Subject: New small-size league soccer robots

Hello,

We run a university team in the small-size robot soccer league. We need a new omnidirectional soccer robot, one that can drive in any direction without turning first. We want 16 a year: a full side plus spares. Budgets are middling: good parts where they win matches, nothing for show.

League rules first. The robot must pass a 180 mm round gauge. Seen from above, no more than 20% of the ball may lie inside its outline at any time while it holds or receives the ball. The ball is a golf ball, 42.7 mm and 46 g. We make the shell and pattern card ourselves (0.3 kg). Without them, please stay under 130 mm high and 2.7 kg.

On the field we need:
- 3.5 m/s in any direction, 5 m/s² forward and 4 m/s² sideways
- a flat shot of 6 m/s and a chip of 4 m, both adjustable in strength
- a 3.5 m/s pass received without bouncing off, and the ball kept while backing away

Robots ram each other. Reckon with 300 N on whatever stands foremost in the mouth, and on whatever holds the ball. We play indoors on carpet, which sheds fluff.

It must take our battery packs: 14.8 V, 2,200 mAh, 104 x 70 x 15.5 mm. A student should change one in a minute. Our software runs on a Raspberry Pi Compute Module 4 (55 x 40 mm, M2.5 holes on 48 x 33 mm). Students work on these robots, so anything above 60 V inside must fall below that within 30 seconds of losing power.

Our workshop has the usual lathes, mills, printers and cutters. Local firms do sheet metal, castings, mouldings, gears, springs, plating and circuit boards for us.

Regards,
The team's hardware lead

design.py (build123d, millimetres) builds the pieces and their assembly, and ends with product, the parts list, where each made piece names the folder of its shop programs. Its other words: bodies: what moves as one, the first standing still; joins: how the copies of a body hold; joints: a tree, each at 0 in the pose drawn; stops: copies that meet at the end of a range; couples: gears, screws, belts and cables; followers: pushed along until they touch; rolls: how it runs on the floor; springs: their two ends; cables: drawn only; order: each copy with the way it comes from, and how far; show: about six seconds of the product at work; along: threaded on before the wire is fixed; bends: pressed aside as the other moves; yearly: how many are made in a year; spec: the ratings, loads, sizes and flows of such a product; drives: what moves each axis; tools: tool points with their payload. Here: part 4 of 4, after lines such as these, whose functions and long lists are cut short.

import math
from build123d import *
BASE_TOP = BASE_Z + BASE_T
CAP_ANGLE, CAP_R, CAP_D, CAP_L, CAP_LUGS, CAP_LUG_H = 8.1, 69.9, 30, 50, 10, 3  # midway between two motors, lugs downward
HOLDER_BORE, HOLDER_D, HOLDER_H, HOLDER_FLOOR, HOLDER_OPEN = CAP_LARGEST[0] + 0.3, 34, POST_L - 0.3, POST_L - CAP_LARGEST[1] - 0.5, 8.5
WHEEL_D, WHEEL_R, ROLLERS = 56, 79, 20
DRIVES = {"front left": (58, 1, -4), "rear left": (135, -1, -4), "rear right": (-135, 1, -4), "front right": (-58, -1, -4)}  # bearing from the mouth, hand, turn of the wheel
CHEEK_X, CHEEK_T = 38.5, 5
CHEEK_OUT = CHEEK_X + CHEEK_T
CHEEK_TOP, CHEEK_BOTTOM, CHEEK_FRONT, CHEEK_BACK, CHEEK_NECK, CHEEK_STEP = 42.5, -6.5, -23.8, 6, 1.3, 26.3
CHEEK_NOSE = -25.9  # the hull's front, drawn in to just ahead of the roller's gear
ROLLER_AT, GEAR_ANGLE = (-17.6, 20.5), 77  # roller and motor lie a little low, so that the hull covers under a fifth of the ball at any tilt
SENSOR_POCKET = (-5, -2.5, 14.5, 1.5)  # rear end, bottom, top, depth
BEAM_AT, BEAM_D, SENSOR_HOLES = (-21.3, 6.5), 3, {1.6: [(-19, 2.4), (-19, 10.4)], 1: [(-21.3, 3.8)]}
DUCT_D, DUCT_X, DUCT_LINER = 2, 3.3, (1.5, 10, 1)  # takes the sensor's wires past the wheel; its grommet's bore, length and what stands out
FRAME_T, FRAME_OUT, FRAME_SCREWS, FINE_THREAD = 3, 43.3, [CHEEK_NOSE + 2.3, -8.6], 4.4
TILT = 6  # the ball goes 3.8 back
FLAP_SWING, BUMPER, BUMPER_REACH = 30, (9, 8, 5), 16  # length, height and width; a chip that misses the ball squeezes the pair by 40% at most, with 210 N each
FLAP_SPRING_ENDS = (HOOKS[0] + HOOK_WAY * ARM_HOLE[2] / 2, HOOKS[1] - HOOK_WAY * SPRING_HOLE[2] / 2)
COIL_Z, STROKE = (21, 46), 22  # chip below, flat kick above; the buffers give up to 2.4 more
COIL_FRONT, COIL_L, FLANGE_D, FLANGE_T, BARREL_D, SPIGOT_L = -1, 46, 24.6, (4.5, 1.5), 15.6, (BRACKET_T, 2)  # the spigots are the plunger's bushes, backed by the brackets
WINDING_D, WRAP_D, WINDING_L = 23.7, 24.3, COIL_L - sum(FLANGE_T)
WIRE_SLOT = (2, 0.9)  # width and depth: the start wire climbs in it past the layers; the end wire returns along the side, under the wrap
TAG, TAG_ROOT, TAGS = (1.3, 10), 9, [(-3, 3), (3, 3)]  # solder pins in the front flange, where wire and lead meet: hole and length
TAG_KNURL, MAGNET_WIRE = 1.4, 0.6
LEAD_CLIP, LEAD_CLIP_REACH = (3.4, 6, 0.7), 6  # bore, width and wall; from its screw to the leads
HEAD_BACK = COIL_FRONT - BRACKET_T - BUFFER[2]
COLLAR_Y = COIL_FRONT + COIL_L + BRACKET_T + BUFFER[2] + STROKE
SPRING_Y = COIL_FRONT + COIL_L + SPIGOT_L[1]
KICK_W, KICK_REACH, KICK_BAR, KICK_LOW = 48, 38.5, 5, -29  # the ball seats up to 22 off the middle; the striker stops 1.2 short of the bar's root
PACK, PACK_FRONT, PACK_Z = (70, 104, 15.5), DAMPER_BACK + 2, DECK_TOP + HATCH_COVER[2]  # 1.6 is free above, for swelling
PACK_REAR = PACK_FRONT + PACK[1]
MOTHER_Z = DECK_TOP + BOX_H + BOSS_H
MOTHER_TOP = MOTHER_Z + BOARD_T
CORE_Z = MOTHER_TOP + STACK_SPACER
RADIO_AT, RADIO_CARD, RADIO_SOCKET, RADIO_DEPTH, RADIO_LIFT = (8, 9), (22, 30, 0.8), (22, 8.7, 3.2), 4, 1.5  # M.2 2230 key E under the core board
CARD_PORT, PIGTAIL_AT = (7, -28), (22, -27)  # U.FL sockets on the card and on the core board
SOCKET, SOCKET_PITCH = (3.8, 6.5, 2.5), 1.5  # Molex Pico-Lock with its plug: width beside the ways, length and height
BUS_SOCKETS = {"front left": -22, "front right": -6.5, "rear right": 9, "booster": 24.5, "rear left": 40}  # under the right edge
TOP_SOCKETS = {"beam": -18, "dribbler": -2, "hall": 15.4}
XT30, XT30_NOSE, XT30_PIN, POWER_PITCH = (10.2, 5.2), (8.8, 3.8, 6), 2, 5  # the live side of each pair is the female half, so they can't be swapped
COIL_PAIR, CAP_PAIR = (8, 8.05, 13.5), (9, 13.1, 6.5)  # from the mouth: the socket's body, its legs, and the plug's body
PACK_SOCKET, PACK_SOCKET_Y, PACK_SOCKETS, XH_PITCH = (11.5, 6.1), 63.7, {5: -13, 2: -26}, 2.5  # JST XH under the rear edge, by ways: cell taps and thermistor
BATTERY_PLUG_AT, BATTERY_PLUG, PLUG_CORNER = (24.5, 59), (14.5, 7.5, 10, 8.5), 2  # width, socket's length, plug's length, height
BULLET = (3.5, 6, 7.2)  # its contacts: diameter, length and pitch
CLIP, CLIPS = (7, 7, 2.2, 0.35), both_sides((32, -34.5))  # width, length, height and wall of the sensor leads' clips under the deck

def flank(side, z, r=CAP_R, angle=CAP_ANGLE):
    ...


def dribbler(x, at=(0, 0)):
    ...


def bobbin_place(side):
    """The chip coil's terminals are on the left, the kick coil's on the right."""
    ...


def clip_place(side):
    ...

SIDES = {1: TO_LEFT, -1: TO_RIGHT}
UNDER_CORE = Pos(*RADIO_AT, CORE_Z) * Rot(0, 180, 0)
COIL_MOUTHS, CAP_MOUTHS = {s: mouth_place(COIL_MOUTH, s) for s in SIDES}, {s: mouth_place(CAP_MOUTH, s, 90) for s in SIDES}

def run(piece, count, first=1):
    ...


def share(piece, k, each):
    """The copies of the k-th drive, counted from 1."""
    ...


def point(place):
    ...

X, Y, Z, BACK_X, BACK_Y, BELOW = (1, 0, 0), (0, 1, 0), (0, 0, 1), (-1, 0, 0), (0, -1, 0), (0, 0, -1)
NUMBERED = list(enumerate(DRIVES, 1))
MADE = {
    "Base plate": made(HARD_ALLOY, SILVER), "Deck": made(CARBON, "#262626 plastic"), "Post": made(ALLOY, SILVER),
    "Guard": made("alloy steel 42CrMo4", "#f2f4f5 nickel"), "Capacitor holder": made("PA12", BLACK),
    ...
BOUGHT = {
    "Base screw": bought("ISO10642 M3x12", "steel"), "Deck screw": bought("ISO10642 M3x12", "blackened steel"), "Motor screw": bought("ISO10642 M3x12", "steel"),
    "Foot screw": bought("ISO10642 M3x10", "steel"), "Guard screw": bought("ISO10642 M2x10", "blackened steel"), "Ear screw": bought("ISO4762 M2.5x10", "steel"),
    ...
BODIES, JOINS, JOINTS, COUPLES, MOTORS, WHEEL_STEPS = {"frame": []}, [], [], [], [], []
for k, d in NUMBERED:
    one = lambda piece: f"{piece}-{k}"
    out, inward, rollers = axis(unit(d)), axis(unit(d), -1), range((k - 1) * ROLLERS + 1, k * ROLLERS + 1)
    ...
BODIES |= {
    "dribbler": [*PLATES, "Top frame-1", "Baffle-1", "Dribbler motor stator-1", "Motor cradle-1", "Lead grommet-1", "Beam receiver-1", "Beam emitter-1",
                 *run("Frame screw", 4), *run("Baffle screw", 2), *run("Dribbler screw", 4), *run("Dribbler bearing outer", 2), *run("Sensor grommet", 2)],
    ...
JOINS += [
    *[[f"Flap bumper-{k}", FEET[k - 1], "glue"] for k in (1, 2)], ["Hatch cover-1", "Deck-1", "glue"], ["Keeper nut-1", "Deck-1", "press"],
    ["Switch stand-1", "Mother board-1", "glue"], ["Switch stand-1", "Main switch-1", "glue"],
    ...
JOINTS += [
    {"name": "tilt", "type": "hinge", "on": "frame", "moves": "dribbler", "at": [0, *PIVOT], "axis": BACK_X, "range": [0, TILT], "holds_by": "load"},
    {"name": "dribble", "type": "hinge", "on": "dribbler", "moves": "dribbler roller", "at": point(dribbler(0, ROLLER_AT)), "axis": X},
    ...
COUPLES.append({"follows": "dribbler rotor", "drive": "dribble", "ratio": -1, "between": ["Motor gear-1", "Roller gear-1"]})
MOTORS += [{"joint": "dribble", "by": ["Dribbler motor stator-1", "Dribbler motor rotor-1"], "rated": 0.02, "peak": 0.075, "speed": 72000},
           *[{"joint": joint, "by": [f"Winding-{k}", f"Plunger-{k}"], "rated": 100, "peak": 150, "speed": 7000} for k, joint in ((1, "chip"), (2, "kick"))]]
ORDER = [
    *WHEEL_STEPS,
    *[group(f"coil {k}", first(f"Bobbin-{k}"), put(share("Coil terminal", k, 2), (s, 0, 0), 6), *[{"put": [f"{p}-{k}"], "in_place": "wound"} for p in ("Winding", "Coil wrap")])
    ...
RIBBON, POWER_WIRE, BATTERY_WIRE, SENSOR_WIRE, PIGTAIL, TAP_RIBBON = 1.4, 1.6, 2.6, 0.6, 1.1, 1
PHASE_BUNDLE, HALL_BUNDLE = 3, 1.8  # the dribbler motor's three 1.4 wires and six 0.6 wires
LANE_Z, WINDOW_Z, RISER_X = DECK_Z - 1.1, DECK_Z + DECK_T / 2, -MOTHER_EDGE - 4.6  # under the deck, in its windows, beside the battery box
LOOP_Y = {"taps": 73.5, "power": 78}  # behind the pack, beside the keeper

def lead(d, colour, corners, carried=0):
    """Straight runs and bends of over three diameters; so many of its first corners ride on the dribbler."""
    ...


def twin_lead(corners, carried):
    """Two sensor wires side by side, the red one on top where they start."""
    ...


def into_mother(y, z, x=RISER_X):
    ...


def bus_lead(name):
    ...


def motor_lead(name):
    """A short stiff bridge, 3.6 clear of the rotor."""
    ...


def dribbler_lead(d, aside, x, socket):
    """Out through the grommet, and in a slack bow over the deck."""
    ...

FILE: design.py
def beam_lead(side, across):
    """Through the side plate's duct, up the inside of the motor and through the clip."""
    x, y = CLIPS[side < 0]
    duct = [(EYE_X, BEAM_AT[0]), (EYE_X, SENSOR_POCKET[0]), *[(CHEEK_X + DUCT_X, CHEEK_BACK + y) for y in (DUCT_LINER[2] - DUCT_LINER[1], 4)]]
    return twin_lead([*[on_dribbler(side * out, (back, BEAM_AT[1])) for out, back in duct], (side * 40.5, -45, 32), (side * 36, -45, 38), (x, y - 8, 54), (x, y - 8, LANE_Z), (x, across, LANE_Z), (-41.5, across, LANE_Z),
                      (-42, across, 74), *into_mother(TOP_SOCKETS["beam"] + SOCKET_PITCH * side, TOP_MOUTH, -49.5)], len(duct))


def capacitor_lead(side, pole):
    """Down from the plug, under the driver boards and along the holder's duct."""
    x, y, z = point(CAP_MOUTHS[side] * Pos(-pole * POWER_PITCH / 2, 0, CAP_PAIR[2]))
    duct = [point(flank(side, BASE_TOP + HOLDER_FLOOR + up) * Pos(out, -pole * CAP_LUGS / 2)) for out, up in ((-22.3, 1), (-17.5, -1.4), (-0.4, -1.4))]
    return lead(POWER_WIRE, POLES[pole], [(x, y, z), (x + side * 5.2, y, z), (x + side * 5.2, y, duct[0][2]), *duct])


def coil_tail(side, pole):
    """The winding's own wire, from its first or its last layer through the flange's slot to a terminal."""
    layer = BARREL_D / 2 + MAGNET_WIRE if pole > 0 else WINDING_D / 2 - MAGNET_WIRE
    aside, face, out = pole * (WIRE_SLOT[0] - MAGNET_WIRE) / 3, FLANGE_T[0] - MAGNET_WIRE / 2, TAG_ROOT + TAG[1] - 2.5
    corners = [(layer, aside, face), (out, aside, face), (out, pole * TAGS[1][0], TAGS[1][1] + (TAG_KNURL + MAGNET_WIRE) / 2)]
    return {**lead(MAGNET_WIRE, "black", [point(bobbin_place(side) * Pos(c)) for c in corners]), "finish": "copper"}


def coil_lead(side, pole):
    """From its terminal through the clip on the bracket, and in a bow to the plug."""
    tag = point(bobbin_place(side) * Pos(TAG_ROOT + TAG[1] - 1, -side * pole * TAGS[1][0], TAGS[1][1] + side * TAG_KNURL / 2))
    cx, cy, cz = point(clip_place(side) * Pos(LEAD_CLIP_REACH, 0, LEAD_CLIP[0] / 2 + LEAD_CLIP[2]))
    x, y, z = point(COIL_MOUTHS[side] * Pos(side * pole * POWER_PITCH / 2, 0, COIL_PAIR[2]))
    level = cz - side * pole * POWER_WIRE / 2
    rise = [(cx, 5.7 - 1.5 * pole, tag[2] + 6), (cx, 5.7 - 1.5 * pole, level)] if side > 0 else [(cx, cy + LEAD_CLIP[1] / 2, level)]
    return lead(POWER_WIRE, POLES[pole], [tag, *rise, (cx, cy - LEAD_CLIP[1], level), (x, y - 5.2, cz - 1), (x, y - 5.2, z), (x, y, z)])


def battery_lead(loop, x, low, high, into):
    return [(x, PACK_REAR, low), (x, LOOP_Y[loop], low), (x, LOOP_Y[loop], high), (x, into, high)]


def tap_lead(ways, aside):
    mouth = PACK_SOCKET_Y + PACK_SOCKET[0] / 2
    return lead(TAP_RIBBON, "black", battery_lead("taps", PACK_SOCKETS[ways] + aside, PACK_Z + PACK[2] - 3, MOTHER_Z - PACK_SOCKET[1] / 2, mouth))


POLES = {1: "red", -1: "black"}
TOP_MOUTH, PACK_MIDDLE, PLUG_Z = MOTHER_TOP + SOCKET[2] / 2, PACK_Z + PACK[2] / 2, MOTHER_TOP + BATTERY_PLUG[3] / 2
PLUG_BACK = BATTERY_PLUG_AT[1] + BATTERY_PLUG[2]
on_dribbler = lambda x, at: point(dribbler(x, at))
EYE_X = CHEEK_OUT - SENSOR_POCKET[3] + SENSOR_WIRE / 2
CABLES = [
    *[bus_lead(name) for name in BUS_SOCKETS], *[motor_lead(name) for name in DRIVES],
    *[make(side, pole) for make in (capacitor_lead, coil_tail, coil_lead) for side in SIDES for pole in POLES],
    dribbler_lead(PHASE_BUNDLE, 0.9, -50.5, "dribbler"), dribbler_lead(HALL_BUNDLE, -1.5, -53.5, "hall"), *beam_lead(-1, -28.5), *beam_lead(1, -26),
    *[lead(BATTERY_WIRE, POLES[pole], battery_lead("power", BATTERY_PLUG_AT[0] + pole * BULLET[2] / 2, PACK_MIDDLE, PLUG_Z, PLUG_BACK)) for pole in POLES],
    tap_lead(5, -2), tap_lead(2, 0),
    lead(PIGTAIL, "black", [point(UNDER_CORE * Pos(-CARD_PORT[0], CARD_PORT[1], RADIO_LIFT + RADIO_CARD[2] + PIGTAIL / 2 + 0.1)), (*PIGTAIL_AT, CORE_Z - RADIO_LIFT - RADIO_CARD[2])]),
]

product = {
    "name": "Omnidirectional soccer robot",
    "yearly": 16,
    "pieces": {**{name: {"folder": name.lower().replace(" ", "_"), **piece} for name, piece in MADE.items()}, **BOUGHT},
    "bodies": BODIES,
    "joins": JOINS,
    "joints": JOINTS,
    "couples": COUPLES,
    "drives": MOTORS,
    "followers": [{"joint": "flap", "between": ["Chip flap-1", "Chip striker-1"], "toward": -1}],  # struck, it flies on to its bumpers, and its spring draws it back
    "stops": [*[{"joint": joint, "at": at, "between": [moving, f"Buffer-{n}"]} for joint, at, moving, n in
                (("chip", 0, "Chip striker-1", 1), ("kick", 0, "Kick head-1", 2), ("chip", STROKE, "Collar-1", 3), ("kick", STROKE, "Collar-2", 4))],
              {"joint": "flap", "at": 0, "between": ["Chip flap-1", "Heel pad-1"]}, {"joint": "flap", "at": FLAP_SWING, "between": ["Chip flap-1", "Flap bumper-1"]},
              {"joint": "tilt", "at": TILT, "between": ["Baffle-1", "Stop pad-1"]}],
    "bends": [[p, "Baffle-1"] for p in ["Sponge-1", *run("Catch pad", 2)]],
    "springs": [*[{"copy": f"Return spring-{k}", "from": ["frame", [0, SPRING_Y, z]], "to": [moving, [0, COLLAR_Y, z]]}
                  for k, z, moving in zip((1, 2), COIL_Z, ("chip plunger", "kick plunger"))],
                {"copy": "Flap spring-1", "from": ["flap", point(Pos(FLAP_SPRING_ENDS[0]))], "to": ["frame", point(Pos(FLAP_SPRING_ENDS[1]))]}],
    "rolls": {"along": BACK_Y, "wheels": [[f"{d} wheel", *share("Tyre", k, ROLLERS)] for k, d in NUMBERED]},
    "tools": [{"on": "Dribbler sleeve-1", "at": point(dribbler(0, ROLLER_AT)), "payload_kg": 0.046}],
    # Rails: the 4S pack gives 14.8 V, 2.2 Ah, 55 A; through the plug, a 30 A fuse and MOSFETs that the main switch opens, which cuts all drives.
    #   A protection chip on the mother board reads the balance lead and the thermistor, and opens them too if a cell is flat or hot.  Each branch has its own fuse.
    #   5 V 3 A: step-down converter on the mother board, through the spring pins to the core board, its compute module, inertial sensor and buzzer.
    #   3.3 V: a step-down converter on each driver board and on the booster (0.1 A) and on the core board (0.7 A, for the radio); on the mother board a regulator from the 5 V.
    #   200 V, 4400 uF, 88 J: flyback charger on the booster, 5.2 A peak and up to 1.8 A mean, full from empty in 7 s; its chip limits current and voltage, and the controller watches a second divider.
    #   A red lamp at the booster's rear edge shows the charge; when the supply goes, 3 k dumps it under 60 V in 16 s.
    # Wheel motors, 3.4 A rated and 5.5 A peak: the bridge on each driver board, by a ribbon with two ways a phase; its encoder is on the same board.
    #   Shunts in two phases read the winding's current both ways, driving or braking; the controller's comparators open the bridge at 6 A.
    # Driver and booster boards: a ribbon each from the mother board, with two ways of 14.8 V, two of ground and the I2C pair; fused 6.3 A, the booster's 4 A.
    # Dribbler motor, 1.7 A rated and 6.6 A at stall: bridge and shunt on the mother board, two ways a phase; a second lead brings its Hall sensors and thermistor.
    # Beam emitter and receiver: a twin lead each to the mother board's controller.
    # Kick and chip coils, 88 A peak for 5.5 ms: an IGBT each on the booster board; the coils' terminals and the capacitors have a red and a black wire to an XT30 plug.
    # Radio card: a coaxial pigtail to the core board and its SMA jack; the aerial belongs to the cover.
    "cables": CABLES,
    "order": ORDER,
    "show": [{"move": {"roll": 200, "dribble": 1440}, "seconds": 2}, {"move": {"tilt": TILT, "dribble": 2160}, "seconds": 0.6},
             {"move": {"kick": STROKE, "tilt": 0}, "seconds": 0.3}, {"move": {"kick": 0}, "seconds": 0.5},
             {"move": {"roll": 0, "dribble": 3600}, "seconds": 1.8}, {"move": {"chip": STROKE}, "seconds": 0.3}, {"move": {"chip": 0}, "seconds": 0.5}],
    "spec": {"grams": 2200, "volts": 14.8,
             "loads": [{"on": "Top frame-1", "newtons": 300, "way": Y, "at": point(dribbler(0, (CHEEK_NOSE, CHEEK_TOP + FRAME_T / 2)))},  # an opponent meets the bar first
                       {"on": "Kick head-1", "newtons": 700, "way": Y, "at": [0, HEAD_BACK - KICK_REACH, COIL_Z[0]]},  # the ball's blow
                       {"on": "Kick head-1", "newtons": 700, "way": Y, "at": [KICK_W / 2 - 2, HEAD_BACK - KICK_REACH, COIL_Z[0]]},  # the same from the mouth's corner
                       {"on": "Dribbler shaft-1", "newtons": 300, "way": Y, "at": point(dribbler(0, ROLLER_AT))}]},  # a collision
}
